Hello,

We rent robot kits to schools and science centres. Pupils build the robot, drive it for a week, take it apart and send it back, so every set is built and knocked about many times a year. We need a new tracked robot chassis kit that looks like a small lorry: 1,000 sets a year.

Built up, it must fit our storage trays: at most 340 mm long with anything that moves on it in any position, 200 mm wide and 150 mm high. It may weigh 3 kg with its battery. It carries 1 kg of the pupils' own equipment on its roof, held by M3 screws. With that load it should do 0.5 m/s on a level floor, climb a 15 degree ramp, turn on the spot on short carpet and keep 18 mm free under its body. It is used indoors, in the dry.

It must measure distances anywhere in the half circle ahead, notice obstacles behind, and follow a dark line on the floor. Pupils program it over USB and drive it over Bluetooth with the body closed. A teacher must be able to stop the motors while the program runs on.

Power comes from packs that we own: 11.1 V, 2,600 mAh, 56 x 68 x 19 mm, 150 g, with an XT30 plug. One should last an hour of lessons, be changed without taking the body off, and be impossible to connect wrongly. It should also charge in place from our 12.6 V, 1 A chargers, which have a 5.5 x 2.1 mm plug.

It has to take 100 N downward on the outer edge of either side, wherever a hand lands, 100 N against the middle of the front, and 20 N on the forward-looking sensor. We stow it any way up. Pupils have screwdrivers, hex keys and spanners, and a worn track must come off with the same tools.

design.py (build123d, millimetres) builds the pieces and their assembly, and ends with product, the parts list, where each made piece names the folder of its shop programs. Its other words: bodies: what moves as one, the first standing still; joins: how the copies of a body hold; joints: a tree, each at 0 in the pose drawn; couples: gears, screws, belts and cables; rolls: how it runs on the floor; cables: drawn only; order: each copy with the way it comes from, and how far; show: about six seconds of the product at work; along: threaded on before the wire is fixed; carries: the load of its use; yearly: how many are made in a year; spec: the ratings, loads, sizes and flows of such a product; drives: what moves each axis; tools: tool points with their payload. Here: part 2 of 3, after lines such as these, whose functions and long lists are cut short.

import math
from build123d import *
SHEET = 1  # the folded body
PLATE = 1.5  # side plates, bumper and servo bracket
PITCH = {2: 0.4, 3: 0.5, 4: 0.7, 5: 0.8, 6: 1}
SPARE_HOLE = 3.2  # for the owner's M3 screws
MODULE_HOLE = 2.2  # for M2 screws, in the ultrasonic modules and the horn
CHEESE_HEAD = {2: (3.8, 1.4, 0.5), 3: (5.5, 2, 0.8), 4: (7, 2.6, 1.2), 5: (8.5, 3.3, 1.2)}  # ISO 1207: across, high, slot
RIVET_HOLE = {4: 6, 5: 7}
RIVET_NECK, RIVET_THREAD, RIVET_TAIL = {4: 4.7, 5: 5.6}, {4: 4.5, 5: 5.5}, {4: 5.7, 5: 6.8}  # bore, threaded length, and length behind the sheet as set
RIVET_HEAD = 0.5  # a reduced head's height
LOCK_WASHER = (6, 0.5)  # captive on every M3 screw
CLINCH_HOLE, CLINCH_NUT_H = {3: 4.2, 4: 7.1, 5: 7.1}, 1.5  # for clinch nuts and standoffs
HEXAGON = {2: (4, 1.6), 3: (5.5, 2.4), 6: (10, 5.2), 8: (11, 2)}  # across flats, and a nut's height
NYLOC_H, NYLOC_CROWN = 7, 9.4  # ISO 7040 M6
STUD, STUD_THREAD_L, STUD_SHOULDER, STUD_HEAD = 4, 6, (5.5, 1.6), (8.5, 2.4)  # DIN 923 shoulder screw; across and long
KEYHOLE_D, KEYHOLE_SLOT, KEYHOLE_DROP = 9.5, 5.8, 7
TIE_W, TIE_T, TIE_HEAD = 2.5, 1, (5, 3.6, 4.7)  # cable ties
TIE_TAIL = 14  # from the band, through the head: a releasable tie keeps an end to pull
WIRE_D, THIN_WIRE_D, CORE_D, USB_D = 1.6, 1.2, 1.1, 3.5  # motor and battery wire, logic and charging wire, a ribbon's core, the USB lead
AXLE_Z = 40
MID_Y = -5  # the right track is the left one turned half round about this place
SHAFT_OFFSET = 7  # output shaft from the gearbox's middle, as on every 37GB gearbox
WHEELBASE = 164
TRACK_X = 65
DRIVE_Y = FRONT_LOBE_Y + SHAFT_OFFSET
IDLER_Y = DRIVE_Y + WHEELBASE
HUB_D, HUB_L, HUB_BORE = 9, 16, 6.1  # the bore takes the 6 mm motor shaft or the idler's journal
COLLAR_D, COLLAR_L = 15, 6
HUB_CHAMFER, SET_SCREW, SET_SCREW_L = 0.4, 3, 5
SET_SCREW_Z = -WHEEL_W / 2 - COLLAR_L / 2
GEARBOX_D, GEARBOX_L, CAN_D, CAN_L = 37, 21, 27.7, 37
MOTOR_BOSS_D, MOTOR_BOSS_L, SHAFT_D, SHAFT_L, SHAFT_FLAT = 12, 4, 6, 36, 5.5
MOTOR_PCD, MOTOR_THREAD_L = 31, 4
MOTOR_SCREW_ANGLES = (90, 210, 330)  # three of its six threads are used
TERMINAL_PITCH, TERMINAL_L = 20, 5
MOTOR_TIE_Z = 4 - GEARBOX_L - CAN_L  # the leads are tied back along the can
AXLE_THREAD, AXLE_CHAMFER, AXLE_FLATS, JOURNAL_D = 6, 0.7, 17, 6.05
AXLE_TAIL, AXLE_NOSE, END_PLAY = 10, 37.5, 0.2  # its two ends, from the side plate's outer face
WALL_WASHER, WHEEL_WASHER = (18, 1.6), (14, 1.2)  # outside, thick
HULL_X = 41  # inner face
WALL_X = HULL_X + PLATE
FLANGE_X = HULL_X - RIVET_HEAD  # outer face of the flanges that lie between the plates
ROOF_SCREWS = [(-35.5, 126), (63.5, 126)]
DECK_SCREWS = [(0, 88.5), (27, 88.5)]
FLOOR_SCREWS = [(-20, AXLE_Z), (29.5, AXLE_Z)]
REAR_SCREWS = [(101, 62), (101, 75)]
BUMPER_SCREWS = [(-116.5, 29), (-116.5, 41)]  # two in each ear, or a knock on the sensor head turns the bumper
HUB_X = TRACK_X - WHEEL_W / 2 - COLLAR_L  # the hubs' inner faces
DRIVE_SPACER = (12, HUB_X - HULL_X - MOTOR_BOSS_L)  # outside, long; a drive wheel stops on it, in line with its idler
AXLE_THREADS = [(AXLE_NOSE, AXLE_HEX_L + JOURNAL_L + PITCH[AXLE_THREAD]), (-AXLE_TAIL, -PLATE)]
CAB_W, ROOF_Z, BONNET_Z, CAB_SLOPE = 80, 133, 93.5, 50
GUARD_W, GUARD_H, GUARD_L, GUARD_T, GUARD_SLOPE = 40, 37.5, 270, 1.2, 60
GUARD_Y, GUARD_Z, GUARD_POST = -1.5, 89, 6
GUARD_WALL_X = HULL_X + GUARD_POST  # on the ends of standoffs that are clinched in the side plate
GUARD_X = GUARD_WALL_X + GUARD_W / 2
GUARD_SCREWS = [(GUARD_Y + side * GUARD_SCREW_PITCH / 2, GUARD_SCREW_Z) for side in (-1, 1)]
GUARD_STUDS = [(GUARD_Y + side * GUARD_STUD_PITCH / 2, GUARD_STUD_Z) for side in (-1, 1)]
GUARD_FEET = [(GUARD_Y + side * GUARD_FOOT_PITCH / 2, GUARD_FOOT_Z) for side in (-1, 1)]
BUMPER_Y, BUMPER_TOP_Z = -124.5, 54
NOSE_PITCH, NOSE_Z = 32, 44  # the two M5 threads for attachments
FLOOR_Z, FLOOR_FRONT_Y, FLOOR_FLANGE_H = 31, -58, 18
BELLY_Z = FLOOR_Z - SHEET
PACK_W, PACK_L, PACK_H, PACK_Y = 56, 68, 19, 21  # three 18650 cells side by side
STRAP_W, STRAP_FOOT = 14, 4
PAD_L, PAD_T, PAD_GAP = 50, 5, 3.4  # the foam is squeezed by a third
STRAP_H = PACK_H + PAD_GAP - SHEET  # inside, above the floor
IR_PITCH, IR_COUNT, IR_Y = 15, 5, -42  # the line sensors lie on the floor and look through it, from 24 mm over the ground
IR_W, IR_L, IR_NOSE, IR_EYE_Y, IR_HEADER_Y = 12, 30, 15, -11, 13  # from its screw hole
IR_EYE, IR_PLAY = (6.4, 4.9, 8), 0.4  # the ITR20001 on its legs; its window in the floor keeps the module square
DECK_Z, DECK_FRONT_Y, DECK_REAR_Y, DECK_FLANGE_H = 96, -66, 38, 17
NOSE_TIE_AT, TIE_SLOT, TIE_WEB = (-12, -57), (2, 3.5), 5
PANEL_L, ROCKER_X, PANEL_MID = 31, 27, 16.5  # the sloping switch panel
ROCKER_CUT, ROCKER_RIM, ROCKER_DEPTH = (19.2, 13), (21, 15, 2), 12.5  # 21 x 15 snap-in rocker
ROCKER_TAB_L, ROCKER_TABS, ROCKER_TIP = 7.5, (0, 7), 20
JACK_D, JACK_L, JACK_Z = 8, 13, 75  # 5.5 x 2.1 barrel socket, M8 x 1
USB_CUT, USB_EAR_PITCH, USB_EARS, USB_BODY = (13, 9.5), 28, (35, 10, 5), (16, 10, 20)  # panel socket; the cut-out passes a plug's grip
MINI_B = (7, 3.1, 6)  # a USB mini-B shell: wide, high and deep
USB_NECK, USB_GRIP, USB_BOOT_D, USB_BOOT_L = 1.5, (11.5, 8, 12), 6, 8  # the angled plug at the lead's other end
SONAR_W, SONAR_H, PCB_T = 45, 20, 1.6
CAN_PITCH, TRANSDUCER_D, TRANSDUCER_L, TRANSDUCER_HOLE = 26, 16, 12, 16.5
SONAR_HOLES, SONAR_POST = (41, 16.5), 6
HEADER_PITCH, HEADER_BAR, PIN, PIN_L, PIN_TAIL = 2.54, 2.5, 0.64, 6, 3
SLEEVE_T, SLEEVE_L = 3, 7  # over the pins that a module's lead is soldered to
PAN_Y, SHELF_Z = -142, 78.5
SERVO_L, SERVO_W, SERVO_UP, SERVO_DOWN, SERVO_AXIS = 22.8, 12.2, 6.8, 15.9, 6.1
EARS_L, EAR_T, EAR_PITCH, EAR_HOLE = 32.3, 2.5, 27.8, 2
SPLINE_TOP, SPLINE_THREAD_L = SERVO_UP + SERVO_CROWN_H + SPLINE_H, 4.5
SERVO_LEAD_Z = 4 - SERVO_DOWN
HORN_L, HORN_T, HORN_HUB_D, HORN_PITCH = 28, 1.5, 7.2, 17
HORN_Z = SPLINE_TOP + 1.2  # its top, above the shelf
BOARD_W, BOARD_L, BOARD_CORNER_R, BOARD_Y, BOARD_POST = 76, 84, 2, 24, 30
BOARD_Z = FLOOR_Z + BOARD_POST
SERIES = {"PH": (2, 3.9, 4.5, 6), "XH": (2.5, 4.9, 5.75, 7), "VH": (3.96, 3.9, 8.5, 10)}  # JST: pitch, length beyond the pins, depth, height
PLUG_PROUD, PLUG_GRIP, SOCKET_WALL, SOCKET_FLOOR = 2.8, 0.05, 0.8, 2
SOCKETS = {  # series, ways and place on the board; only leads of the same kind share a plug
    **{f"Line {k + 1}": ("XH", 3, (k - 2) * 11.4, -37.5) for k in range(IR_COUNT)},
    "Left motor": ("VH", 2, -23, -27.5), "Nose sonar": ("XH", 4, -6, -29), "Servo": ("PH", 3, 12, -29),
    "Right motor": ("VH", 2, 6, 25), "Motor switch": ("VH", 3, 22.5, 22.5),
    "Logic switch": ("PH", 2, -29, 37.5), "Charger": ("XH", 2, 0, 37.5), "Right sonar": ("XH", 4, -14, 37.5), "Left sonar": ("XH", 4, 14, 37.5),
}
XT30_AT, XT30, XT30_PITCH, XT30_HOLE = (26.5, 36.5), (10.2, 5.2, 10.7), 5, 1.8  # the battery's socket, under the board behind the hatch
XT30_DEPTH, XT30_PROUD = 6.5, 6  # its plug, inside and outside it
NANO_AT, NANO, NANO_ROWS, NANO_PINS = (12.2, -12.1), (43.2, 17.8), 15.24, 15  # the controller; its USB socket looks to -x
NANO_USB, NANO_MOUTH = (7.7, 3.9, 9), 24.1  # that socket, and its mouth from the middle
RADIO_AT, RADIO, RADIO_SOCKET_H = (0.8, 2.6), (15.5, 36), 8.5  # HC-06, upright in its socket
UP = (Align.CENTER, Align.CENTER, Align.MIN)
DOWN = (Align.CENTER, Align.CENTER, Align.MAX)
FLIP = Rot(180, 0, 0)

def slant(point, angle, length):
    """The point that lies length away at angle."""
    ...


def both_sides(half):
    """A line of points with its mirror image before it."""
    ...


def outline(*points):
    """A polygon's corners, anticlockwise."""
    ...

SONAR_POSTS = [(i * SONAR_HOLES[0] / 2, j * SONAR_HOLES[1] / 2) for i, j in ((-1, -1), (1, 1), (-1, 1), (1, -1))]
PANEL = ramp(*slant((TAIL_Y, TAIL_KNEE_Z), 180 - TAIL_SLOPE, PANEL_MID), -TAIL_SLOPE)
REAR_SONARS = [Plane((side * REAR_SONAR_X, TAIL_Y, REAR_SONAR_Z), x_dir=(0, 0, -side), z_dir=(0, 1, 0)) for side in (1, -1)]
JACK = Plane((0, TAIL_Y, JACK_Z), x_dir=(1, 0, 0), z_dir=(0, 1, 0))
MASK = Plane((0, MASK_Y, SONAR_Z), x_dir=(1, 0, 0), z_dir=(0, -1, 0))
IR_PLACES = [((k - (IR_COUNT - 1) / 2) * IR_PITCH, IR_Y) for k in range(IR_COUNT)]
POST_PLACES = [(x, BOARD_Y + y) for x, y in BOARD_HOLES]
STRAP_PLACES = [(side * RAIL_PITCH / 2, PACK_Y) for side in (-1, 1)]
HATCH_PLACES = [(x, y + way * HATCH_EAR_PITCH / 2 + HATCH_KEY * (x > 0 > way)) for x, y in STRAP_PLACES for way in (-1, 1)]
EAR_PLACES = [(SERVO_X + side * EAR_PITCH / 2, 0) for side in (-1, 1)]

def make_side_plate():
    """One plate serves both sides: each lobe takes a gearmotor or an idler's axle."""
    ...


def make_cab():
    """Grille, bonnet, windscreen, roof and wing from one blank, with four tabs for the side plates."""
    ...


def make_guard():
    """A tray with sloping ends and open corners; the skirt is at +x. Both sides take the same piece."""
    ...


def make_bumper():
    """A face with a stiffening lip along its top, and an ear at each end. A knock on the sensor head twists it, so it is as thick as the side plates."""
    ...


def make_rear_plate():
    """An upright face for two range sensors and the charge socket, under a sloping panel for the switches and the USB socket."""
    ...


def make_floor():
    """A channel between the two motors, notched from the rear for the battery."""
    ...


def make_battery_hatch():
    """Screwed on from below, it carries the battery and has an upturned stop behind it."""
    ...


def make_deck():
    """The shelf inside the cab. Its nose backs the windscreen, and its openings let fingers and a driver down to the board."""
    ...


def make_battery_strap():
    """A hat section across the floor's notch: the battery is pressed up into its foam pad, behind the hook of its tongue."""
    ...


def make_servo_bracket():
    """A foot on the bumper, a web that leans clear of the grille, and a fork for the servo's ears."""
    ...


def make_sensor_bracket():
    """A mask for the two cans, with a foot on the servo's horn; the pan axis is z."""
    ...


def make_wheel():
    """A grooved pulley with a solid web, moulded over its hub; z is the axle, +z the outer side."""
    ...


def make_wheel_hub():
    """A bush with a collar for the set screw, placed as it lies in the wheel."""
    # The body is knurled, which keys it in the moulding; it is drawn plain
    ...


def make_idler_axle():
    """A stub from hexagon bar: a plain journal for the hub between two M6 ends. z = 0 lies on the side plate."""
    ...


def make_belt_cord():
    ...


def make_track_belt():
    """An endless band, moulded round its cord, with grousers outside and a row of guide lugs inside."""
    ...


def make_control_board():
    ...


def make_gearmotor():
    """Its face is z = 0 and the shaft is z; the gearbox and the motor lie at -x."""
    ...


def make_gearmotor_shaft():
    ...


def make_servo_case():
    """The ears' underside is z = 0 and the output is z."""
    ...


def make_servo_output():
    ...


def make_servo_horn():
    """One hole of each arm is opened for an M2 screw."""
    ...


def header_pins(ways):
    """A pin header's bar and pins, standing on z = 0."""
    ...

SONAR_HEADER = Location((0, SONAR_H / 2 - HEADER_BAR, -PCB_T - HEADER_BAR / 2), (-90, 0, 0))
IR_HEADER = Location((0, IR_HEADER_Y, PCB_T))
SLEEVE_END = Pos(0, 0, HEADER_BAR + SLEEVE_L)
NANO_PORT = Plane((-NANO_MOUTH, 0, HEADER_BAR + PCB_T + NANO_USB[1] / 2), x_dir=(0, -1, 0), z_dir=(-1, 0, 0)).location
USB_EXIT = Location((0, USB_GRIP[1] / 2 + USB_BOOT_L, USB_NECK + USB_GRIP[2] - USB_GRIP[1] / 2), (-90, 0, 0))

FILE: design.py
def make_sonar_board():
    """The board's front is z = 0; its chips and its header are behind. From +x the pins are 5 V, trigger, echo and ground."""
    with BuildPart() as board:
        with BuildSketch():
            Rectangle(SONAR_W, SONAR_H)
            with Locations(*SONAR_POSTS):
                Circle(MODULE_HOLE / 2, mode=Mode.SUBTRACT)
        extrude(amount=-PCB_T)
        with BuildSketch():
            with Locations((0, -7)):
                SlotOverall(10, 4)  # crystal
        extrude(amount=3.5)
        with Locations((0, -1, -PCB_T)):
            with GridLocations(CAN_PITCH / 2, 0, 3, 1):
                Box(4, 8.7, 1.5, align=DOWN)
        add(SONAR_HEADER * header_pins(4))
    return board.part


def make_sonar_can():
    with BuildPart() as can:
        Cylinder(TRANSDUCER_D / 2, TRANSDUCER_L, align=UP)
        fillet(can.edges().group_by(Axis.Z)[-1], 0.6)
        with Locations((0, 0, TRANSDUCER_L)):
            Hole(TRANSDUCER_D / 2 - 1.5, 1)
    return can.part


def make_sonar_mesh():
    with BuildPart() as mesh:
        with Locations((0, 0, TRANSDUCER_L - 1)):
            Cylinder(TRANSDUCER_D / 2 - 1.5, 0.4, align=UP)
    return mesh.part


def make_line_sensor():
    """A reflective sensor with a baffle between its two lenses; its screw hole is z. Its output is analogue, so nothing is trimmed."""
    with BuildPart() as module:
        with BuildSketch():
            with Locations((0, IR_L / 2 - IR_NOSE)):
                Rectangle(IR_W, IR_L)
            Circle(SPARE_HOLE / 2, mode=Mode.SUBTRACT)
        extrude(amount=PCB_T)
        with Locations((0, IR_EYE_Y, 0)):
            Box(*IR_EYE, align=DOWN)
        with Locations((0, IR_EYE_Y, -IR_EYE[2])):
            with GridLocations(IR_EYE[0] / 2, 0, 2, 1):
                Cylinder(1.2, 1, align=UP, mode=Mode.SUBTRACT)  # emitter and receiver
        with Locations((0, IR_HEADER_Y / 2, PCB_T)):
            with GridLocations(IR_W / 3, 0, 2, 1):
                Box(1.25, 2, 0.5, align=UP)  # resistors
        add(IR_HEADER * header_pins(3))
        with Locations(IR_HEADER):
            with GridLocations(HEADER_PITCH, 0, 3, 1):
                Box(PIN, PIN, PIN_TAIL, align=DOWN)  # solder tails
    return module.part


def lead_sleeve(ways):
    """Shrunk over the pins that a module's lead is soldered to; z = 0 is the foot of the header."""
    with BuildPart() as sleeve:
        with BuildSketch(Plane.XY.offset(HEADER_BAR)):
            RectangleRounded(ways * HEADER_PITCH + 0.4, SLEEVE_T, 1)
        extrude(amount=SLEEVE_L)
        with GridLocations(HEADER_PITCH, 0, ways, 1):
            Box(PIN - PLUG_GRIP, PIN - PLUG_GRIP, HEADER_BAR + PIN_L, align=UP, mode=Mode.SUBTRACT)
    return sleeve.part


def make_controller():
    """A Nano on its two rows of pins; the control board's top is z = 0."""
    top = HEADER_BAR + PCB_T
    with BuildPart() as nano:
        with GridLocations(0, NANO_ROWS, 1, 2):
            Box(NANO_PINS * HEADER_PITCH, HEADER_BAR, HEADER_BAR, align=UP)
        with Locations((0, 0, HEADER_BAR)):
            Box(*NANO, PCB_T, align=UP)
        with Locations((-3, 0, top)):
            Box(7, 7, 1, rotation=(0, 0, 45), align=UP)  # processor
        with Locations((6, 0, top)):
            Box(3.5, 6, 2.5, align=UP)  # reset button
        with Locations(NANO_PORT):
            Box(*NANO_USB, align=DOWN)
            Box(*MINI_B, align=DOWN, mode=Mode.SUBTRACT)
    return nano.part


def make_usb_plug():
    """An angled mini-B plug: the socket's mouth is z = 0, and the lead leaves toward +y."""
    with BuildPart() as plug:
        with BuildSketch(Plane.XY.offset(USB_NECK)):
            RectangleRounded(*USB_GRIP[:2], 2)
        extrude(amount=USB_GRIP[2])
        with Locations((0, 0, USB_NECK)):
            Box(MINI_B[0] + PLUG_GRIP, MINI_B[1] + PLUG_GRIP, MINI_B[2] + USB_NECK, align=DOWN)
        with Locations(USB_EXIT):
            Cylinder(USB_BOOT_D / 2, USB_BOOT_L, align=DOWN)
    return plug.part


def make_usb_socket():
    """The other end of that lead, with a threaded ear on each side; the panel's back is z = 0."""
    with BuildPart() as port:
        with BuildSketch():
            SlotOverall(*USB_EARS[:2])
            with GridLocations(USB_EAR_PITCH, 0, 2, 1):
                Circle(1.5, mode=Mode.SUBTRACT)  # M3
        extrude(amount=-USB_EARS[2])
        with BuildSketch():
            RectangleRounded(*USB_BODY[:2], 2)
        extrude(amount=-USB_BODY[2])
        Box(*MINI_B, align=DOWN, mode=Mode.SUBTRACT)
    return port.part


def make_radio_socket():
    with BuildPart() as strip_of_four:
        Box(4 * HEADER_PITCH, HEADER_BAR, RADIO_SOCKET_H, align=UP)
        with Locations((0, 0, RADIO_SOCKET_H)):
            with GridLocations(HEADER_PITCH, 0, 4, 1):
                Box(PIN - PLUG_GRIP, PIN - PLUG_GRIP, PIN_L + 0.5, align=DOWN, mode=Mode.SUBTRACT)
    return strip_of_four.part


def make_radio():
    """Its pins point down from z = 0, the socket's top."""
    with BuildPart() as radio:
        add(Pos(0, 0, HEADER_BAR) * FLIP * header_pins(4))
        with Locations((0, 0, HEADER_BAR)):
            Box(RADIO[0], PCB_T, RADIO[1], align=UP)
        with Locations((0, PCB_T / 2, HEADER_BAR + RADIO[1])):
            Box(13, 2, 27, align=(Align.CENTER, Align.MIN, Align.MAX))  # the radio's own board, aerial uppermost
    return radio.part


def xt30_section(inset=0):
    """One end is round and one square, so it goes in one way only."""
    length, width = XT30[0] - 2 * inset, XT30[1] - 2 * inset
    with BuildSketch() as section:
        SlotOverall(length, width)
        Rectangle(length / 2, width, align=(Align.MAX, Align.CENTER))
    return section.sketch


def make_battery_socket():
    with BuildPart() as shroud:
        extrude(xt30_section(), XT30[2])
        extrude(Plane.XY.offset(XT30[2]) * xt30_section(SOCKET_WALL), -XT30_DEPTH, mode=Mode.SUBTRACT)
    return shroud.part


def make_battery_plug():
    with BuildPart() as plug:
        extrude(Plane.XY.offset(XT30[2]) * xt30_section(), XT30_PROUD)
        extrude(Plane.XY.offset(XT30[2]) * xt30_section(SOCKET_WALL - PLUG_GRIP / 2), -XT30_DEPTH)
    return plug.part


def plug_size(series, ways):
    pitch, ends, depth, height = SERIES[series]
    return (ways - 1) * pitch + ends - 2 * SOCKET_WALL, depth - 2 * SOCKET_WALL, height - SOCKET_FLOOR


def socket(series, ways):
    """A shrouded board socket with a keyway in one wall."""
    length, depth, height = plug_size(series, ways)
    with BuildPart() as shroud:
        Box(length + 2 * SOCKET_WALL, depth + 2 * SOCKET_WALL, height + SOCKET_FLOOR, align=UP)
        with Locations((0, 0, SOCKET_FLOOR)):
            Box(length, depth, height, align=UP, mode=Mode.SUBTRACT)
            with Locations((0, depth / 2, 0)):
                Box(1.5, 2 * SOCKET_WALL, height, align=UP, mode=Mode.SUBTRACT)
    return shroud.part


def board_plug(series, ways):
    length, depth, height = plug_size(series, ways)
    with BuildPart() as plug:
        with Locations((0, 0, SOCKET_FLOOR)):
            Box(length + PLUG_GRIP, depth + PLUG_GRIP, height + PLUG_PROUD, align=UP)
            with Locations((0, depth / 2, 0)):
                Box(1.3, 2 * SOCKET_WALL, height + PLUG_PROUD, align=UP)  # key
    return plug.part


def make_battery_pack():
    with BuildPart() as pack:
        with BuildSketch(Plane.XZ):
            with Locations((0, PACK_H / 2)):
                SlotOverall(PACK_W, PACK_H)
        extrude(amount=PACK_L / 2, both=True)
        fillet(pack.faces().filter_by(Axis.Y).edges(), 1.5)
    return pack.part


def make_battery_pad():
    with BuildPart() as pad:
        Box(PAD_L, STRAP_W, PAD_T, align=DOWN)
    return pad.part


def make_switch_housing():
    """A snap-in rocker's frame; the panel's front is z = 0."""
    length, width = ROCKER_CUT[0] - 0.2, ROCKER_CUT[1] - 0.2
    with BuildPart() as housing:
        with BuildSketch():
            RectangleRounded(*ROCKER_RIM[:2], 1)
        extrude(amount=ROCKER_RIM[2])
        Box(length, width, ROCKER_DEPTH, align=DOWN)
        with BuildSketch(Plane.XZ):  # snap wedges
            Polygon((length / 2, -SHEET), (length / 2, -8), (length / 2 + 0.6, -SHEET - 0.3), align=None)
            mirror(about=Plane.YZ)
        extrude(amount=width / 4, both=True)
        with Locations((0, 0, -4.5)):
            Box(length - 2, width - 1.5, 10, align=UP, mode=Mode.SUBTRACT)
        with Locations(Location((0, 0, ROCKER_RIM[2] / 2), (90, 0, 0))):
            Cylinder(0.65, width - 0.6, mode=Mode.SUBTRACT)
        with Locations(*[(x, 0, -ROCKER_DEPTH) for x in ROCKER_TABS]):
            Box(0.8, 4.8, ROCKER_TAB_L, align=DOWN)
    return housing.part


def make_switch_rocker():
    """Tipped to off."""
    radius = ROCKER_CUT[0] / 2 - 1.3
    with BuildPart() as rocker:
        with BuildSketch(Plane.XZ):
            with Locations(Location((0, ROCKER_RIM[2] / 2), ROCKER_TIP / 2)):
                Circle(radius)
                Polygon(*outline(*both_sides([(0.1, 1.3), (radius, 2.8), (radius, -2)])), align=None, mode=Mode.INTERSECT)
        extrude(amount=ROCKER_CUT[1] / 2 - 1, both=True)
        with Locations(Location((0, 0, ROCKER_RIM[2] / 2), (90, 0, 0))):
            Cylinder(0.6, ROCKER_CUT[1] - 0.9)
    return rocker.part


def make_charge_socket():
    with BuildPart() as jack:
        Cylinder(5, 2, align=UP)
        Cylinder(JACK_D / 2, 8, align=DOWN)
        Cylinder(3.25, JACK_L, align=DOWN)
        with Locations((0, 0, 2)):
            Hole(2.85, 10)
        with Locations((0, 0, 0.5)):
            Cylinder(1, 9, align=DOWN)
    return jack.part


# ---------------------------------------------------------------- fasteners

def cheese_screw(d, length):
    """ISO 1207 slotted cheese head screw; in M3 it has a captive lock washer, whose underside is z = 0."""
    across, high, slot = CHEESE_HEAD[d]
    seat = LOCK_WASHER[1] if d == 3 else 0
    with BuildPart() as screw:
        with Locations((0, 0, seat)):
            Cylinder(across / 2, high, align=UP)
            fillet(screw.edges().group_by(Axis.Z)[-1], high / 5)
            Cylinder(d / 2, length, align=DOWN)
        chamfer(screw.edges().group_by(Axis.Z)[0], PITCH[d] / 2)
        if seat:
            Cylinder(LOCK_WASHER[0] / 2, seat, align=UP)
        with Locations((0, 0, seat + high)):
            Box(across, slot, high / 2, rotation=(0, 0, 35), align=DOWN, mode=Mode.SUBTRACT)
    return screw.part


def hexagon(d, high):
    """A nut or a standoff on z = 0, with chamfered corners."""
    flats = HEXAGON[d][0]
    with BuildPart() as body:
        Cylinder(0.58 * flats, high, align=UP)
        chamfer(body.edges().filter_by(GeomType.CIRCLE), 0.07 * flats)
        with BuildSketch():
            RegularPolygon(flats / 2, 6, major_radius=False)
        extrude(amount=high, mode=Mode.INTERSECT)
        Cylinder(d / 2, high, align=UP, mode=Mode.SUBTRACT)
    return body.part


def make_lock_nut():
    """A nylon-insert nut, with its crown rolled over the ring."""
    with BuildPart() as nut:
        Cylinder(NYLOC_CROWN / 2, NYLOC_H, align=UP)
        fillet(nut.edges().group_by(Axis.Z)[-1], 0.7)
        add(hexagon(AXLE_THREAD, HEXAGON[AXLE_THREAD][1]))
        Hole(AXLE_THREAD / 2)
    return nut.part


def make_guard_stud():
    """A slotted shoulder screw; its shoulder seats on z = 0."""
    with BuildPart() as stud:
        with Locations((0, 0, STUD_SHOULDER[1])):
            Cylinder(STUD_HEAD[0] / 2, STUD_HEAD[1], align=UP)
            chamfer(stud.edges().group_by(Axis.Z)[-1], 0.6)
            Cylinder(STUD_SHOULDER[0] / 2, STUD_SHOULDER[1], align=DOWN)
        Cylinder(STUD / 2, STUD_THREAD_L, align=DOWN)
        chamfer(stud.edges().group_by(Axis.Z)[0], PITCH[STUD] / 2)
        with Locations((0, 0, STUD_SHOULDER[1] + STUD_HEAD[1])):
            Box(STUD_HEAD[0], 1, STUD_HEAD[1] / 2, align=DOWN, mode=Mode.SUBTRACT)
    return stud.part


def cable_tie(bundle, head_at, tail=0):
    """A tie drawn tight round a section, with its tail cut off or left long; its head stands at a place on the band."""
    with BuildPart() as tie:
        with BuildSketch():
            add(bundle)
            offset(amount=TIE_T)
            add(bundle, mode=Mode.SUBTRACT)
        extrude(amount=TIE_W / 2, both=True)
        with Locations(head_at):
            Box(*TIE_HEAD, align=(Align.CENTER, Align.MIN, Align.CENTER))
            if tail:
                Box(TIE_T, tail, TIE_W, align=(Align.CENTER, Align.MIN, Align.CENTER))
    return tie.part


def make_motor_tie():
    """Round a motor's can and the two leads that lie along its +y side."""
    radius, peak = CAN_D / 2, CAN_D / 2 + WIRE_D
    spread = math.degrees(math.acos(radius / math.hypot(peak, WIRE_D)) + math.atan(WIRE_D / peak))
    with BuildSketch() as bundle:
        Circle(radius)
        Polygon(*outline(*both_sides([(WIRE_D, peak), slant((0, 0), 90 - spread, radius)])), align=None)
    return cable_tie(bundle.sketch, Rot(0, 0, 90) * Pos(0, radius + TIE_T / 2))


def make_nose_tie():
    """Round the nose sensor's lead and the web of the deck that it lies under, whose top is y = 0."""
    with BuildSketch() as bundle:
        Rectangle(TIE_WEB, SHEET + CORE_D, align=(Align.CENTER, Align.MAX))
        fillet(bundle.vertices().group_by(Axis.Y)[0], CORE_D / 2)
    return cable_tie(bundle.sketch, Pos(0, -SHEET - CORE_D - TIE_T / 2) * Rot(0, 0, 180), TIE_TAIL)


def make_set_screw():
    with BuildPart() as screw:
        Cylinder(SET_SCREW / 2, SET_SCREW_L, align=DOWN)
        chamfer(screw.edges().group_by(Axis.Z)[0], 0.4)
        with BuildSketch():
            RegularPolygon(0.75, 6, major_radius=False)
        extrude(amount=-1.5, mode=Mode.SUBTRACT)
    return screw.part


def ring(bore, outside, high):
    """A washer or a clinch standoff on z = 0."""
    with BuildPart() as body:
        with BuildSketch():
            Circle(outside / 2)
            Circle(bore / 2, mode=Mode.SUBTRACT)
        extrude(amount=high)
    return body.part


def make_clinch_nut():
    with BuildPart() as nut:
        Cylinder(3.15, CLINCH_NUT_H, align=UP)
        Cylinder(CLINCH_HOLE[3] / 2, 0.9, align=DOWN)
        Hole(1.5)
    return nut.part


def rivet_nut(d, grip):
    """A blind rivet nut with a reduced head, as set in a sheet whose face is z = 0."""
    hole, long = RIVET_HOLE[d], grip + RIVET_TAIL[d]
    with BuildPart() as nut:
        with Locations((0, 0, -grip)):
            Cylinder(0.67 * hole, 1.2, align=DOWN)  # the folded collar
        fillet(nut.edges().group_by(Axis.Z)[0], 0.5)
        Cylinder(hole / 2 + 0.45, RIVET_HEAD, align=UP)
        Cylinder(hole / 2, long, align=DOWN)
        with Locations((0, 0, RIVET_HEAD)):
            CounterBoreHole(d / 2, RIVET_NECK[d] / 2, RIVET_HEAD + long - RIVET_THREAD[d])
    return nut.part


# ---------------------------------------------------------------- places

SIDES = (1, -1)  # left, right
HALF_TURN = Pos(0, MID_Y) * Rot(0, 0, 180) * Pos(0, -MID_Y)
BOARD = Pos(0, BOARD_Y, BOARD_Z)
SERVO = Pos(0, PAN_Y, SHELF_Z)
HEAD = SERVO * Pos(0, 0, HORN_Z)
SONAR_FACES = [HEAD * MASK.location] + [plane.location for plane in REAR_SONARS]
SONARS = [face * Pos(0, 0, -SHEET - SONAR_POST) for face in SONAR_FACES]
SONAR_FIXINGS = [face * Pos(*post) for face, count in zip(SONAR_FACES, (4, 2, 2)) for post in SONAR_POSTS[:count]]
LINE_SENSORS = [Pos(x, y, FLOOR_Z + CLINCH_NUT_H) for x, y in IR_PLACES]
SWITCHES = [PANEL.location * Pos(side * ROCKER_X, 0) * Rot(0, 0, -90) for side in SIDES]  # both upright: the upper wing is on
USB_PORT = PANEL.location * Pos(0, 0, -SHEET)
CONTROLLER, RADIO_SEAT = (BOARD * Pos(*place, PCB_T) for place in (NANO_AT, RADIO_AT))
BATTERY_PORT = BOARD * Pos(*XT30_AT) * FLIP


def on_axles(x, y):
    """On the left track's axle at y, facing outward, and on its twin of the right track."""
    left = Plane((x, y, AXLE_Z), x_dir=(0, 1, 0), z_dir=(1, 0, 0)).location
    return [left, HALF_TURN * left]


def on_walls(x, points):
    """At the points (y, z) on the left and then on the right, facing outward."""
    return [Plane((side * x, y, z), x_dir=(0, side, 0), z_dir=(side, 0, 0)).location for side in SIDES for y, z in points]


def on_nose(y):
    return [Location((side * NOSE_PITCH / 2, y, NOSE_Z), (90, 0, 0)) for side in SIDES]


def on_board(series, ways):
    return [BOARD * Pos(x, y, PCB_T) for *kind, x, y in SOCKETS.values() if kind == [series, ways]]


MOTORS = on_axles(HULL_X, DRIVE_Y)

if __name__ == "__main__":
    side_plate, guard, wheel, hub, axle = make_side_plate(), make_guard(), make_wheel(), make_wheel_hub(), make_idler_axle()
    belt, cord, gearmotor, shaft, set_screw = make_track_belt(), make_belt_cord(), make_gearmotor(), make_gearmotor_shaft(), make_set_screw()
    sonar, can, mesh, line_sensor = make_sonar_board(), make_sonar_can(), make_sonar_mesh(), make_line_sensor()
    housing, rocker, clinch_nut, stud, motor_tie = make_switch_housing(), make_switch_rocker(), make_clinch_nut(), make_guard_stud(), make_motor_tie()
    m2x4, m2x5, m2x6, m3x5, m3x6 = (cheese_screw(*size) for size in ((2, 4), (2, 5), (2, 6), (3, 5), (3, 6)))
    m4x10, m5x10, lock_nut = cheese_screw(4, 10), cheese_screw(5, 10), make_lock_nut()
    m2_nut, m6_nut, jack_nut = (hexagon(d, HEXAGON[d][1]) for d in (2, 6, 8))
    m4_rivet, m5_rivet, bumper_rivet = rivet_nut(4, SHEET), rivet_nut(5, SHEET), rivet_nut(5, PLATE)
    wall_washer, wheel_washer, drive_spacer = (ring(6.4, *size) for size in (WALL_WASHER, WHEEL_WASHER, DRIVE_SPACER))
    stud_post, guard_post = (ring(d, CLINCH_HOLE[d], GUARD_POST) for d in (STUD, 5))
    sonar_post, board_post = hexagon(2, SONAR_POST), hexagon(3, BOARD_POST)
    sockets = {kind[:2]: socket(*kind[:2]) for kind in SOCKETS.values()}
    plugs = {kind: board_plug(*kind) for kind in sockets}
    sonar_sleeve, line_sleeve = lead_sleeve(4), lead_sleeve(3)

    wheels = on_axles(TRACK_X, DRIVE_Y) + on_axles(TRACK_X, IDLER_Y)
    tracks = on_axles(TRACK_X, DRIVE_Y + WHEELBASE / 2)
    motor_screws = [Pos(*slant((-SHAFT_OFFSET, 0), angle, MOTOR_PCD / 2), PLATE) for angle in MOTOR_SCREW_ANGLES]
    washer_x = HUB_X + COLLAR_L + HUB_L + END_PLAY
    cans = [place * Pos(side * CAN_PITCH / 2, 0) for place in SONARS for side in SIDES]

    assembly = Compound(children=[
        Location() * make_floor(),  # Floor-1
        *[Plane.YZ.offset(x).location * side_plate for x in (HULL_X, -WALL_X)],  # Side plate
        Location() * make_cab(),  # Cab-1
        Location() * make_deck(),  # Deck-1
        Location() * make_rear_plate(),  # Rear plate-1
        Location() * make_bumper(),  # Bumper-1
        *[Location((side * GUARD_X, GUARD_Y, GUARD_Z), (0, 0, 90 - 90 * side)) * guard for side in SIDES],  # Track guard
        *[place * m4_rivet for row in (ROOF_SCREWS, DECK_SCREWS, REAR_SCREWS) for place in on_walls(FLANGE_X, row)],  # Rivet nut M4
        *[place * m4x10 for row in (ROOF_SCREWS, DECK_SCREWS, REAR_SCREWS) for place in on_walls(WALL_X, row)],  # Screw M4x10
        *[place * m5_rivet for place in on_walls(FLANGE_X, FLOOR_SCREWS)],  # Rivet nut M5
        *[place * bumper_rivet for place in on_walls(FLANGE_X, BUMPER_SCREWS) + on_nose(BUMPER_Y)],  # Bumper rivet nut
        *[place * m5x10 for place in on_walls(WALL_X, FLOOR_SCREWS) + on_walls(WALL_X, BUMPER_SCREWS) + on_nose(BUMPER_Y - RIVET_HEAD - PLATE)],  # Screw M5x10
        *[place * guard_post for place in on_walls(HULL_X, GUARD_SCREWS)],  # Guard standoff
        *[place * m5x10 for place in on_walls(GUARD_WALL_X + GUARD_T, GUARD_SCREWS)],  # Guard screw
        *[place * stud_post for place in on_walls(HULL_X, GUARD_STUDS)],  # Stud standoff
        *[place * stud for place in on_walls(GUARD_WALL_X, GUARD_STUDS)],  # Guard stud
        *[place * stud_post for place in on_walls(HULL_X, GUARD_FEET)],  # Guard foot

        *[place * gearmotor for place in MOTORS],  # Gearmotor
        *[place * shaft for place in MOTORS],  # Gearmotor shaft
        *[motor * place * m3x5 for motor in MOTORS for place in motor_screws],  # Motor screw
        *[place * Pos(-SHAFT_OFFSET, 0, MOTOR_TIE_Z) * Rot(0, 0, -90) * motor_tie for place in MOTORS],  # Motor lead tie
        *[place * Pos(0, 0, MOTOR_BOSS_L) * drive_spacer for place in MOTORS],  # Drive spacer
        *[place * wheel for place in wheels],  # Wheel
        *[place * hub for place in wheels],  # Wheel hub
        *[place * Location((SHAFT_FLAT - SHAFT_D / 2 + SET_SCREW_L, 0, SET_SCREW_Z), (0, 90, 0)) * set_screw for place in wheels[:2]],  # Set screw
        *[place * axle for place in on_axles(WALL_X, IDLER_Y)],  # Idler axle
        *[place * FLIP * wall_washer for place in on_axles(HULL_X, IDLER_Y)],  # Wall washer
        *[place * FLIP * m6_nut for place in on_axles(HULL_X - WALL_WASHER[1], IDLER_Y)],  # Axle nut
        *[place * wheel_washer for place in on_axles(washer_x, IDLER_Y)],  # Wheel washer
        *[place * lock_nut for place in on_axles(washer_x + WHEEL_WASHER[1], IDLER_Y)],  # Wheel nut
        *[place * belt for place in tracks],  # Track belt
        *[place * cord for place in tracks],  # Belt cord

        Pos(0, PACK_Y, BELLY_Z) * make_battery_pack(),  # Battery pack-1
        Location() * make_battery_hatch(),  # Battery hatch-1
        Pos(0, PACK_Y, FLOOR_Z) * make_battery_strap(),  # Battery strap-1
        Pos(0, PACK_Y, FLOOR_Z + STRAP_H) * make_battery_pad(),  # Battery pad-1
        *[Pos(x, y, BELLY_Z) * FLIP * clinch_nut for x, y in STRAP_PLACES],  # Clinch nut
        *[Pos(x, y, FLOOR_Z) * clinch_nut for x, y in HATCH_PLACES],  # Hatch nut
        *[Pos(x, y, BELLY_Z - SHEET) * FLIP * m3x5 for x, y in HATCH_PLACES],  # Hatch screw
        *[Pos(x, y, FLOOR_Z + SHEET) * m3x5 for x, y in STRAP_PLACES],  # Strap screw
        *[Pos(x, y, FLOOR_Z) * board_post for x, y in POST_PLACES],  # Board standoff
        *[place * m3x6 for x, y in POST_PLACES for place in (Pos(x, y, BELLY_Z) * FLIP, Pos(x, y, BOARD_Z + PCB_T))],  # Board screw
        BOARD * make_control_board(),  # Control board-1
        *[place * sockets["VH", 2] for place in on_board("VH", 2)],  # Socket VH2

        *[place * sockets["VH", 3] for place in on_board("VH", 3)],  # Socket VH3
        *[place * sockets["XH", 2] for place in on_board("XH", 2)],  # Socket XH2
        *[place * sockets["XH", 3] for place in on_board("XH", 3)],  # Socket XH3
        *[place * sockets["XH", 4] for place in on_board("XH", 4)],  # Socket XH4
        *[place * sockets["PH", 2] for place in on_board("PH", 2)],  # Socket PH2
        *[place * sockets["PH", 3] for place in on_board("PH", 3)],  # Socket PH3
        *[place * plugs["VH", 2] for place in on_board("VH", 2)],  # Plug VH2
        *[place * plugs["VH", 3] for place in on_board("VH", 3)],  # Plug VH3
        *[place * plugs["XH", 2] for place in on_board("XH", 2)],  # Plug XH2
        *[place * plugs["XH", 3] for place in on_board("XH", 3)],  # Plug XH3
        *[place * plugs["XH", 4] for place in on_board("XH", 4)],  # Plug XH4
        *[place * plugs["PH", 2] for place in on_board("PH", 2)],  # Plug PH2
        *[place * plugs["PH", 3] for place in on_board("PH", 3)],  # Plug PH3
        BATTERY_PORT * make_battery_socket(),  # Battery socket-1
        BATTERY_PORT * make_battery_plug(),  # Battery plug-1
        CONTROLLER * make_controller(),  # Controller-1
        CONTROLLER * NANO_PORT * make_usb_plug(),  # USB plug-1
        USB_PORT * make_usb_socket(),  # USB socket-1
        *[PANEL.location * Pos(side * USB_EAR_PITCH / 2, 0) * m3x6 for side in SIDES],  # USB screw
        RADIO_SEAT * make_radio_socket(),  # Radio socket-1
        RADIO_SEAT * Pos(0, 0, RADIO_SOCKET_H) * make_radio(),  # Radio-1
        *[place * housing for place in SWITCHES],  # Switch housing
        *[place * rocker for place in SWITCHES],  # Switch rocker
        JACK.location * make_charge_socket(),  # Charge socket-1
        JACK.location * Pos(0, 0, -SHEET) * FLIP * jack_nut,  # Socket nut-1

        *[Pos(x, y, FLOOR_Z) * clinch_nut for x, y in IR_PLACES],  # Line sensor nut
        *[place * line_sensor for place in LINE_SENSORS],  # Line sensor
        *[place * Pos(0, 0, PCB_T) * m3x5 for place in LINE_SENSORS],  # Line sensor screw
        *[place * IR_HEADER * line_sleeve for place in LINE_SENSORS],  # Line sensor sleeve
        *[place * sonar for place in SONARS],  # Sonar board
        *[place * can for place in cans],  # Sonar can
        *[place * mesh for place in cans],  # Sonar mesh
        *[place * SONAR_HEADER * sonar_sleeve for place in SONARS],  # Sonar sleeve
        *[place * Pos(0, 0, -SHEET - SONAR_POST) * sonar_post for place in SONAR_FIXINGS],  # Sonar standoff
        *[place * end * m2x4 for place in SONAR_FIXINGS for end in (Location(), Pos(0, 0, -SHEET - SONAR_POST - PCB_T) * FLIP)],  # Sonar screw

        Location() * make_servo_bracket(),  # Servo bracket-1
        SERVO * make_servo_case(),  # Servo case-1
        SERVO * make_servo_output(),  # Servo output-1
        SERVO * make_servo_horn(),  # Servo horn-1
        HEAD * m2x5,  # Horn screw-1
        *[SERVO * Pos(x, y, -PLATE) * FLIP * m2x6 for x, y in EAR_PLACES],  # Servo screw
        *[SERVO * Pos(x, y, EAR_T) * m2_nut for x, y in EAR_PLACES],  # Servo nut
        HEAD * make_sensor_bracket(),  # Sensor bracket-1
        *[HEAD * Pos(side * HORN_PITCH / 2, 0, -HORN_T) * FLIP * m2x5 for side in SIDES],  # Arm screw
        *[HEAD * Pos(side * HORN_PITCH / 2, 0, SHEET) * m2_nut for side in SIDES],  # Arm nut
        Location((*NOSE_TIE_AT, DECK_Z), (90, 0, 0)) * make_nose_tie(),  # Nose lead tie-1
    ])


# ---------------------------------------------------------------- product

def copies(name, *numbers):
    return [f"{name}-{k}" for k in numbers]


def span(name, first, last):
    return copies(name, *range(first, last + 1))


def thread(male, d, start, end, pitch=None):
    return {"male": male, "d": d, "pitch": pitch or PITCH[d], "from": list(start), "to": list(end)}


def painted(folder):
    return {"folder": folder, "material": "steel DC01", "finish": "#2e3032 paint"}


def bought(name, material, finish, grams, *threads, **more):
    return {"bought": name, "material": material, "finish": finish, "grams": grams, **({"threads": list(threads)} if threads else {}), **more}


def bought_screw(d, length, grams, lock=", with locking patch"):
    lock, seat = (", with captive lock washer", LOCK_WASHER[1]) if d == 3 else (lock, 0)
    return bought(f"slotted cheese head screw ISO 1207 M{d} x {length}, nickel plated{lock}", "steel", "nickel", grams,
                  thread(True, d, (0, 0, 0), (0, 0, seat - length)))


def bought_rivet_nut(d, grip, grams):
    end = -grip - RIVET_TAIL[d]
    return bought(f"blind rivet nut M{d}, reduced head, sheet 0.5-3, steel, black", "steel", "blackened steel", grams,
                  thread(False, d, (0, 0, end + RIVET_THREAD[d]), (0, 0, end)), set=True)


GEARMOTOR = "side-shaft gear motor 37GB, 37 mm, 12 V, 200 rpm, 0.35 N m rated, 1.2 N m stall, 6 mm shaft"
MICRO_SERVO = "hobby servo micro 9 g, 5 V, 180 degrees, 0.15 N m"
SONAR = "ultrasonic range sensor module HC-SR04, 5 V, 15 mA"
ROCKER = "rectangular rocker switch 21 x 15, cut-out 19.2 x 13, 1-pole, 10 A"
CONTACT_AMPS = {"PH": 2, "XH": 3, "VH": 10}
CONNECTORS = {f"{series}{ways}": f"JST {series}, {ways} ways, {CONTACT_AMPS[series]} A" for series, ways, *_ in SOCKETS.values()}
MOTOR_THREADS = [slant((-SHAFT_OFFSET, 0), 30 + 60 * k, MOTOR_PCD / 2) for k in range(6)]

PIECES = {
    "Side plate": painted("side_plate"), "Cab": painted("cab"), "Track guard": {**painted("track_guard"), "material": "steel HC420LA"}, "Bumper": painted("bumper"),
    "Floor": painted("floor"), "Deck": painted("deck"), "Rear plate": painted("rear_plate"), "Battery strap": painted("battery_strap"),
    "Battery hatch": painted("battery_hatch"), "Servo bracket": painted("servo_bracket"), "Sensor bracket": painted("sensor_bracket"),
    "Wheel": {"folder": "wheel", "material": "PP", "finish": "#2a2b2d plastic"},
    "Wheel hub": {"folder": "wheel_hub", "material": "brass C360", "finish": "nickel",  # the idlers' hubs are greased
                  "threads": [thread(False, SET_SCREW, (COLLAR_D / 2, 0, SET_SCREW_Z), (HUB_BORE / 2, 0, SET_SCREW_Z))]},
    "Idler axle": {"folder": "idler_axle", "material": "free-cutting steel 11SMnPb30", "finish": "nickel",
                   "threads": [thread(True, AXLE_THREAD, (0, 0, start), (0, 0, end)) for start, end in AXLE_THREADS]},
    "Track belt": {"folder": "track_belt", "material": "rubber NR", "finish": "black rubber"},
    "Belt cord": bought("endless woven polyester tape 22 x 0.4, 545 long, rubber dipped, 130 N at 1% stretch", "fabric", "black fabric", 4),
    "Control board": {"folder": "control_board", "material": "FR4", "finish": "green"},
    "Gearmotor": bought(GEARMOTOR, "steel", "zinc steel", 170, *[thread(False, 3, (x, y, 0), (x, y, -MOTOR_THREAD_L)) for x, y in MOTOR_THREADS]),
    "Gearmotor shaft": bought(GEARMOTOR, "steel", "steel", 10),
    "Servo case": bought(MICRO_SERVO, "PC", "#1f4fb0 plastic", 8.2),
    "Servo output": bought(MICRO_SERVO, "acetal (POM)", "white plastic", 0.3, thread(False, 2, (0, 0, SPLINE_TOP), (0, 0, SPLINE_TOP - SPLINE_THREAD_L))),
    "Servo horn": bought("double-arm servo horn, 21 teeth, 4.8 mm", "PA6", "white plastic", 0.4),
    "Sonar board": bought(SONAR, "FR4", "#17608f plastic", 4.5),
    "Sonar can": bought(SONAR, "aluminium", "aluminium", 1.9),
    "Sonar mesh": bought(SONAR, "steel", "dark grey paint", 0.1),
    "Line sensor": bought("infrared reflective sensor module ITR20001/T with analogue output, 5 V, 20 mA, 10 to 50 mm", "FR4", "#17191c plastic", 2),
    "Battery pack": bought("lithium-ion battery pack 3S 18650, 11.1 V, 2600 mAh, 10 A, with a balancing protection board that reads its own thermistor",
                           "PVC", "#1d3f73 plastic", 150),
    "Battery pad": bought("self-adhesive soft polyurethane foam pad 50 x 14 x 5", "foam", "black foam", 0.3),
    "Switch housing": bought(ROCKER, "PA6", "black plastic", 3),
    "Switch rocker": bought(ROCKER, "PA6", "black plastic", 1),
    "Charge socket": {"bought": "JACK 5.5x2.1"},
    "Socket nut": bought("panel nut M8 x 1, 11 across flats", "brass", "nickel", 0.9, thread(False, 8, (0, 0, 0), (0, 0, HEXAGON[8][1]), 1)),
    **{f"Socket {kind}": bought(f"board socket {name}", "PA6", "white plastic", 0.5) for kind, name in CONNECTORS.items()},
    **{f"Plug {kind}": bought(f"crimp plug {name}", "PA6", "white plastic", 0.4) for kind, name in CONNECTORS.items()},
    "Battery socket": bought("keyed board socket XT30UPB-M, 15 A", "PA6", "yellow plastic", 0.9),
    "Battery plug": bought("keyed plug XT30U-F, 15 A", "PA6", "yellow plastic", 0.9),
    "Controller": bought("controller module Arduino Nano, 5 V, with USB mini-B socket", "FR4", "#17608f plastic", 7),
    "USB plug": bought("angled mini-B plug, moulded on a USB extension lead of 100 mm", "PVC", "black plastic", 3),
    "USB socket": bought("mini-B panel socket with two M3 ears, moulded on a USB extension lead of 100 mm", "PVC", "black plastic", 6,
                         *[thread(False, 3, (side * USB_EAR_PITCH / 2, 0, 0), (side * USB_EAR_PITCH / 2, 0, -USB_EARS[2])) for side in SIDES]),
    "Radio socket": bought("socket strip, 4 ways, 2.54 mm, upright", "PBT-GF30", "black plastic", 0.3),
    "Radio": bought("Bluetooth serial module HC-06, 5 V, 40 mA", "FR4", "#17608f plastic", 3.5),
    **{f"{name} sleeve": bought("heat-shrink sleeve 9 x 7, shrunk on", "HDPE", "black plastic", 0.2) for name in ("Sonar", "Line sensor")},
    "Rivet nut M4": bought_rivet_nut(4, SHEET, 1.1), "Rivet nut M5": bought_rivet_nut(5, SHEET, 1.6), "Bumper rivet nut": bought_rivet_nut(5, PLATE, 1.6),
    "Guard standoff": {"bought": f"STANDOFF M5x{GUARD_POST}", "finish": "blackened steel"},
    **{name: {"bought": f"STANDOFF M{STUD}x{GUARD_POST}", "finish": "blackened steel"} for name in ("Stud standoff", "Guard foot")},
    "Guard stud": bought("slotted shoulder screw DIN 923 M4 x 1.6, with locking patch", "steel", "zinc steel", 1.7,
                         thread(True, STUD, (0, 0, 0), (0, 0, -STUD_THREAD_L))),
    "Screw M4x10": bought_screw(4, 10, 1.5), "Screw M5x10": bought_screw(5, 10, 2.6), "Guard screw": bought_screw(5, 10, 2.6),
    **{name: bought_screw(3, 5, 0.7) for name in ("Motor screw", "Strap screw", "Hatch screw", "Line sensor screw")},
    **{name: bought_screw(3, 6, 0.7) for name in ("Board screw", "USB screw")},
    "Sonar screw": bought_screw(2, 4, 0.2), "Arm screw": bought_screw(2, 5, 0.2), "Servo screw": bought_screw(2, 6, 0.25),
    "Horn screw": bought_screw(2, 5, 0.2, lock=""),  # the plastic output grips it
    **{name: {"bought": "ISO4032 M2", "finish": "brass"} for name in ("Servo nut", "Arm nut")},
    "Drive spacer": bought("round spacer M6 x 2.5, bore 6.4, outside 12, nylon", "PA6", "black plastic", 0.2),  # the shaft's own end play keeps it free
    "Set screw": {"bought": "ISO4026 M3x5"},  # with threadlocker
    "Axle nut": {"bought": "ISO4032 M6", "finish": "nickel"},  # inside the hull, where a spanner reaches it from below with the belt on
    "Wheel nut": {"bought": "ISO7040 M6", "finish": "nickel"},  # run down until the wheel has its end play
    "Wall washer": bought("large washer ISO7093 M6, 18 x 1.6", "steel", "zinc steel", 2.8),
    "Wheel washer": bought("washer M6, 6.4 x 14 x 1.2", "steel", "nickel", 1.1),
    **{name: {"bought": "CLINCH M3"} for name in ("Clinch nut", "Hatch nut", "Line sensor nut")},
    "Motor lead tie": bought("black nylon cable tie 2.5 x 160, drawn tight", "PA6", "black plastic", 0.4, flexible=True),
    "Nose lead tie": bought("releasable black nylon cable tie 2.5 x 100, drawn tight", "PA6", "black plastic", 0.2),
    "Board standoff": bought("hexagon standoff M3 x 30, female-female, brass", "brass", "brass", 5, thread(False, 3, (0, 0, 0), (0, 0, BOARD_POST))),
    "Sonar standoff": bought("hexagon standoff M2 x 6, female-female, brass", "brass", "brass", 0.5, thread(False, 2, (0, 0, 0), (0, 0, SONAR_POST))),
}


# The electrics
# Pack, 11.1 V, 10 A: battery lead with an XT30 plug, which fits nothing else; 7 A fuse in a holder, then both rockers.
# Charge socket, for the 12.6 V 1 A lithium charger, which regulates current and voltage: it reaches the pack through a resettable fuse that
#   holds 1.25 A and trips by 2.5 A, and a diode, whose drop leaves the cells at 4.1 V. The pack's own board stops a charge that is too hot or too full.
# Motor rail, 11.1 V, 5.9 A at most: through the left rocker, which is the stop, to two DRV8874 bridges of 0.2 ohm, limited to 2.9 A;
#   each motor has a pair of 0.5 mm2 leads. A bridge at its limit tells the controller, which stops a jammed track.
# Logic rail, 11.1 V, 0.6 A: through a 1.5 A resettable fuse and the right rocker to the 5 V converter.
# 5 V rail, 2 A: the Nano controller, programmed through the USB socket in the rear panel; the radio (40 mA, on a serial port of its own);
#   the servo (0.7 A stalled; lead of three); three ultrasonic modules (15 mA; trigger and echo, leads of four); five infrared modules
#   (20 mA; one analogue input each, leads of three). A module's lead is soldered to it, and its only plug is the keyed one on the board.
#   There are no brakes, encoders or fans.

FORE, AFT, RISE, FALL, LEFT, RIGHT = (0, -1, 0), (0, 1, 0), (0, 0, 1), (0, 0, -1), (1, 0, 0), (-1, 0, 0)
ARCH_Z = 84  # the leads arch over the board, under the deck
LINE_CORES, SONAR_CORES, SERVO_CORES = ("white", "black", "red"), ("red", "dark grey", "grey", "black"), ("#5a3018", "red", "orange")


def at(place, *point):
    return tuple((place * Pos(*point)).position)


def plug_top(name, pin=0):
    """Where a lead enters its plug on the board; pin counts half pitches from the plug's middle."""
    series, _, x, y = SOCKETS[name]
    return x + pin * SERIES[series][0] / 2, BOARD_Y + y, BOARD_Z + PCB_T + SERIES[series][3] + PLUG_PROUD


def lead(d, colour, *points, start="hull"):
    """A lead through (place, direction) pairs; only its first end may ride on another body."""
    return {"d": d, "finish": f"{colour} plastic", "through": [["hull" if k else start, list(p), list(way)] for k, (p, way) in enumerate(points)]}


def arch(name, way, pin=0, z=ARCH_Z, reach=8):
    """The last stretch of a lead, which comes along way (+1 aft, -1 forward) and drops into its plug."""
    x, y, top = plug_top(name, pin)
    return ((x, y - way * reach, z), (0, way, 0)), ((x, y, top), FALL)


def ribbon(colours, name, way, *stations, z=ARCH_Z, reach=8, start="hull"):
    """Cores side by side, which fan out into a plug. A station is a place, a direction and the way across the ribbon, toward the plug's last pin."""
    for k, colour in enumerate(colours):
        pin = 2 * k + 1 - len(colours)
        run = [(Vector(p) + Vector(across) * pin * CORE_D / 2, heading) for p, heading, across in stations]
        yield lead(CORE_D, colour, *run, *arch(name, way, pin, z, reach), start=start)


def tied_back(motor, pin):
    """The first stretch of a motor's lead: from its tag round a loop, and along the can under the tie."""
    tag_z, can = -GEARBOX_L - CAN_L - TERMINAL_L, motor * Pos(-SHAFT_OFFSET, 0)
    tag, seat = Vector(0, -pin * TERMINAL_PITCH / 2), Vector((CAN_D + WIRE_D) / 2, -pin * WIRE_D / 2)
    stations = ((tag, tag_z, FALL), ((tag + seat) / 2, tag_z - (seat - tag).length / 2, seat - tag), (seat, tag_z, RISE), (seat, MOTOR_TIE_Z + TIE_W, RISE))
    return [(at(can, p.X, p.Y, z), at(Rot(*can.orientation), *Vector(way).normalized())) for p, z, way in stations]


def leads():
    inward = tuple(-PANEL.z_dir)
    for pin, colour in ((-1, "red"), (1, "black")):
        yield lead(WIRE_D, colour, *tied_back(MOTORS[0], pin), ((-2, -66 + pin, 46 - pin), (0, 1, 0.9)), ((-20 + pin, -40, 82), (-0.4, 1, 0.4)),
                   *arch("Left motor", 1, pin, 87, 10))
        yield lead(WIRE_D, colour, *tied_back(MOTORS[1], pin), ((1 - pin, 65, 50), (0, 0.4, 1)), ((3, 70.5 + pin, 64), (0.2, 0.1, 1)),
                   ((6 + pin, 70, 77), (0.1, -0.1, 1)), *arch("Right motor", -1, pin, 88, 11))
        x, y, z = at(BATTERY_PORT, pin * XT30_PITCH / 2, 0, XT30[2] + XT30_PROUD)
        yield lead(WIRE_D, colour, ((-18, PACK_Y + PACK_L / 2, z - pin), AFT), ((-12, y, z - pin), LEFT), ((x - 7.5 - 2 * pin, y, z - 7.5 - 2 * pin), LEFT),
                   ((x, y, z), RISE))
        motor_tab, logic_tab = (at(place, ROCKER_TABS[pin > 0], 0, -ROCKER_DEPTH - ROCKER_TAB_L) for place in SWITCHES)
        yield lead(WIRE_D, "red", (motor_tab, inward), *arch("Motor switch", -1, 2 * pin, 84 + pin, 9))
        yield lead(THIN_WIRE_D, "red", (logic_tab, inward), *arch("Logic switch", -1, pin, 81 + 2 * pin, 6))
        yield lead(THIN_WIRE_D, colour, (at(JACK.location, 1.5 * pin, 0, -JACK_L), FORE), *arch("Charger", -1, pin, 77.5, 5))
    x, y, z = at(CONTROLLER * NANO_PORT * USB_EXIT)
    yield lead(USB_D, "black", ((x, y, z), RISE), ((x + 1, y + 12, DECK_Z - USB_D), (0.15, 1, 0)), ((-6, 66, 85), (0.45, 1, -0.3)),
               (at(USB_PORT, 0, 0, -USB_BODY[2]), PANEL.z_dir))
    for k, place in enumerate(LINE_SENSORS, 1):
        x, y, z = at(place * IR_HEADER * SLEEVE_END)
        yield from ribbon(LINE_CORES, f"Line {k}", 1, ((x, y, z), RISE, LEFT), ((x, y, 62), RISE, LEFT), z=81, reach=6)
    for side, place, name in zip(SIDES, SONARS[1:], ("Left sonar", "Right sonar")):
        x, y, z = at(place * SONAR_HEADER * SLEEVE_END)
        upright = (0, 0, side)  # toward the module's ground pin
        yield from ribbon(SONAR_CORES, name, -1, ((x, y, z), (-side, 0, 0), upright), ((side * 0.8, y - 4, z), FORE, upright),
                          ((side * 12, 80, 68), (side * 0.3, -0.8, 1), (1.1, side * 0.6, side * 0.2)), z=79, reach=6)
    # The nose sensor's lead leaves on the pan axis and goes in between the bonnet and the right guard: the cab lifts off without it
    gap_x, tie_z = -(CAB_W / 2 + GUARD_WALL_X) / 2, DECK_Z - SHEET - CORE_D / 2
    yield from ribbon(SONAR_CORES, "Nose sonar", 1, (at(SONARS[0] * SONAR_HEADER * SLEEVE_END), RISE, RIGHT), ((-7, -133, 132), (-0.7, 0.7, 0), (-0.8, -0.8, 0)),
                      ((gap_x, -100, 93), FALL, (0, -1.1, 0)), ((gap_x + 8, -98, 84), (1, 0.3, 0), (0.3, -1.1, 0)), ((*NOSE_TIE_AT, tie_z), AFT, LEFT),
                      z=85, reach=12, start="sensor head")
    yield from ribbon(SERVO_CORES, "Servo", 1, (at(SERVO, SERVO_AXIS, 0, SERVO_LEAD_Z), LEFT, FORE), ((29, -131, 57.5), (0.2, 1, 0), LEFT),
                      ((29, -120, 58), (0, 1, 0.15), LEFT), ((27, -95, 68), (-0.1, 1, 0.4), LEFT), z=85, reach=11)


def put(names, way=RISE, travel=40):
    return {"put": [names] if isinstance(names, str) else list(names), "from": list(way), "travel": travel}


def group(name, first, *steps):
    return {"group": name, "steps": [{"put": [first] if isinstance(first, str) else first}, *steps]}


def from_both_sides(name, first, each, travel=20):
    """A row of fasteners whose left ones are numbered first."""
    return [put(span(name, first + k * each, first + (k + 1) * each - 1), (side, 0, 0), travel) for k, side in enumerate(SIDES)]


def sonar_module(k):
    return [f"Sonar board-{k}", *span("Sonar can", 2 * k - 1, 2 * k), *span("Sonar mesh", 2 * k - 1, 2 * k)]


def sonar_steps(module, way, fixings):
    """Posts, module and screws on a plate whose front looks along way."""
    back = tuple(-v for v in way)
    return [put(copies("Sonar standoff", *fixings), back, 10), put([f"Sonar screw-{2 * n - 1}" for n in fixings], way, 10),
            put(module, back, 20), put([f"Sonar screw-{2 * n}" for n in fixings], back, 10)]


def tied(name):
    return {"put": [name], "in_place": "tied"}


def assembly_order():
    """The battery and the plugs go in late, by the ways by which they are changed."""
    panel_out, panel_in = tuple(PANEL.z_dir), tuple(-PANEL.z_dir)
    on_board_count = {kind: sum(f"{s}{n}" == kind for s, n, *_ in SOCKETS.values()) for kind in CONNECTORS}
    yield from [{"put": ["Floor-1"]}, put(span("Clinch nut", 1, 2), FALL), put(span("Hatch nut", 1, 4)), *from_both_sides("Rivet nut M5", 1, 2),
                put(span("Line sensor nut", 1, IR_COUNT)),
                *[step for k in range(1, IR_COUNT + 1) for step in (group(f"line {k}", f"Line sensor-{k}", put(f"Line sensor sleeve-{k}")), put(f"@line {k}"))],
                put(span("Line sensor screw", 1, IR_COUNT)),
                group("strap", "Battery strap-1", put("Battery pad-1", FALL)), put("@strap"), put(span("Strap screw", 1, 2)),
                put(span("Board standoff", 1, 4)), put(copies("Board screw", 1, 3, 5, 7), FALL),
                group("board", "Control board-1", *[put(span(f"Socket {kind}", 1, n)) for kind, n in on_board_count.items()],
                      put(["Controller-1", "Radio socket-1"]), put("Battery socket-1", FALL)),
                put("@board"), put(copies("Board screw", 2, 4, 6, 8))]
    for k, side in enumerate(SIDES, 1):
        out, inside = (side, 0, 0), (-side, 0, 0)
        yield group(f"side {k}", f"Side plate-{k}", *[put(span(name, 2 * k - 1, 2 * k), inside) for name in GUARD_POSTS], put(span("Guard stud", 2 * k - 1, 2 * k), out),
                    put([f"Gearmotor-{k}", f"Gearmotor shaft-{k}"], inside, 50), put(span("Motor screw", 3 * k - 2, 3 * k), out), tied(f"Motor lead tie-{k}"),
                    put(f"Idler axle-{k}", out), put(f"Wall washer-{k}", inside), put(f"Axle nut-{k}", inside))
        yield from [put(f"@side {k}", out, 80), put(span("Screw M5x10", 2 * k - 1, 2 * k), out)]
    yield from (group(f"sonar {k}", sonar_module(k), put(f"Sonar sleeve-{k}", way, 15)) for k, way in enumerate((RISE, RIGHT, LEFT), 1))
    yield group("tail", "Rear plate-1", *from_both_sides("Rivet nut M4", 9, 2), put("Charge socket-1", AFT), put("Socket nut-1", FORE, 20),
                *sonar_steps("@sonar 2", AFT, (5, 6)), *sonar_steps("@sonar 3", AFT, (7, 8)),
                *[put([f"Switch housing-{k}", f"Switch rocker-{k}"], panel_out) for k in (1, 2)],
                put("USB socket-1", panel_in, 15), put(span("USB screw", 1, 2), panel_out))
    yield from [put("@tail", AFT), *from_both_sides("Screw M4x10", 9, 2), {"put": ["USB plug-1"], "path": [[-MINI_B[2] - 3, 0, 0], [0, 0, 80]]},
                group("deck", "Deck-1", *from_both_sides("Rivet nut M4", 5, 2)), put("@deck", RISE, 60), *from_both_sides("Screw M4x10", 5, 2),
                group("bumper", "Bumper-1", *from_both_sides("Bumper rivet nut", 1, 2), put(span("Bumper rivet nut", 5, 6), FORE)),
                put("@bumper", FORE), *from_both_sides("Screw M5x10", 5, 2)]
    for k, side in enumerate(SIDES, 1):
        out = (side, 0, 0)
        # Each wheel is moulded round its hub, not pushed on to it
        yield from (group(f"wheel {n}", f"Wheel hub-{n}", put(f"Wheel-{n}", out)) for n in (k, k + 2))
        yield group(f"belt {k}", f"Belt cord-{k}", {"put": [f"Track belt-{k}"], "in_place": "poured"})  # the rubber flows round the cord in the mould
        yield from [put(f"Drive spacer-{k}", out), put(f"@wheel {k}", out), put(f"Set screw-{k}", (0, side, 0), 15), put(f"@wheel {k + 2}", out),
                    put(f"Wheel washer-{k}", out), put(f"Wheel nut-{k}", out), put(f"@belt {k}", out)]
    yield group("arm", "Servo horn-1", put("Sensor bracket-1"), put(span("Arm screw", 1, 2), FALL), put(span("Arm nut", 1, 2)))
    yield group("head", "Servo bracket-1", put(["Servo case-1", "Servo output-1"]), put(span("Servo screw", 1, 2), FALL, 10),
                put(span("Servo nut", 1, 2), RISE, 10), put("@arm"), put("Horn screw-1"), *sonar_steps("@sonar 1", FORE, (1, 2, 3, 4)))
    yield from [put("@head", FORE), put(span("Screw M5x10", 9, 10), FORE),
                *[put(span(f"Plug {kind}", 1, n)) for kind, n in on_board_count.items()], put("Radio-1", RISE, 50), tied("Nose lead tie-1"),
                put("Battery pack-1", FALL), put("Battery plug-1", FALL), put("Battery hatch-1", FALL), put(span("Hatch screw", 1, 4), FALL),
                group("cab", "Cab-1", *from_both_sides("Rivet nut M4", 1, 2)), put("@cab", RISE, 80), *from_both_sides("Screw M4x10", 1, 2)]
    for k, side in enumerate(SIDES, 1):
        unhook = side * (STUD_SHOULDER[1] + STUD_HEAD[1] + 0.1)
        yield from [{"put": [f"Track guard-{k}"], "path": [[0, 0, KEYHOLE_DROP], [unhook, 0, 0], [0, 0, 100]]},
                    put(span("Guard screw", 2 * k - 1, 2 * k), (side, 0, 0), 60)]
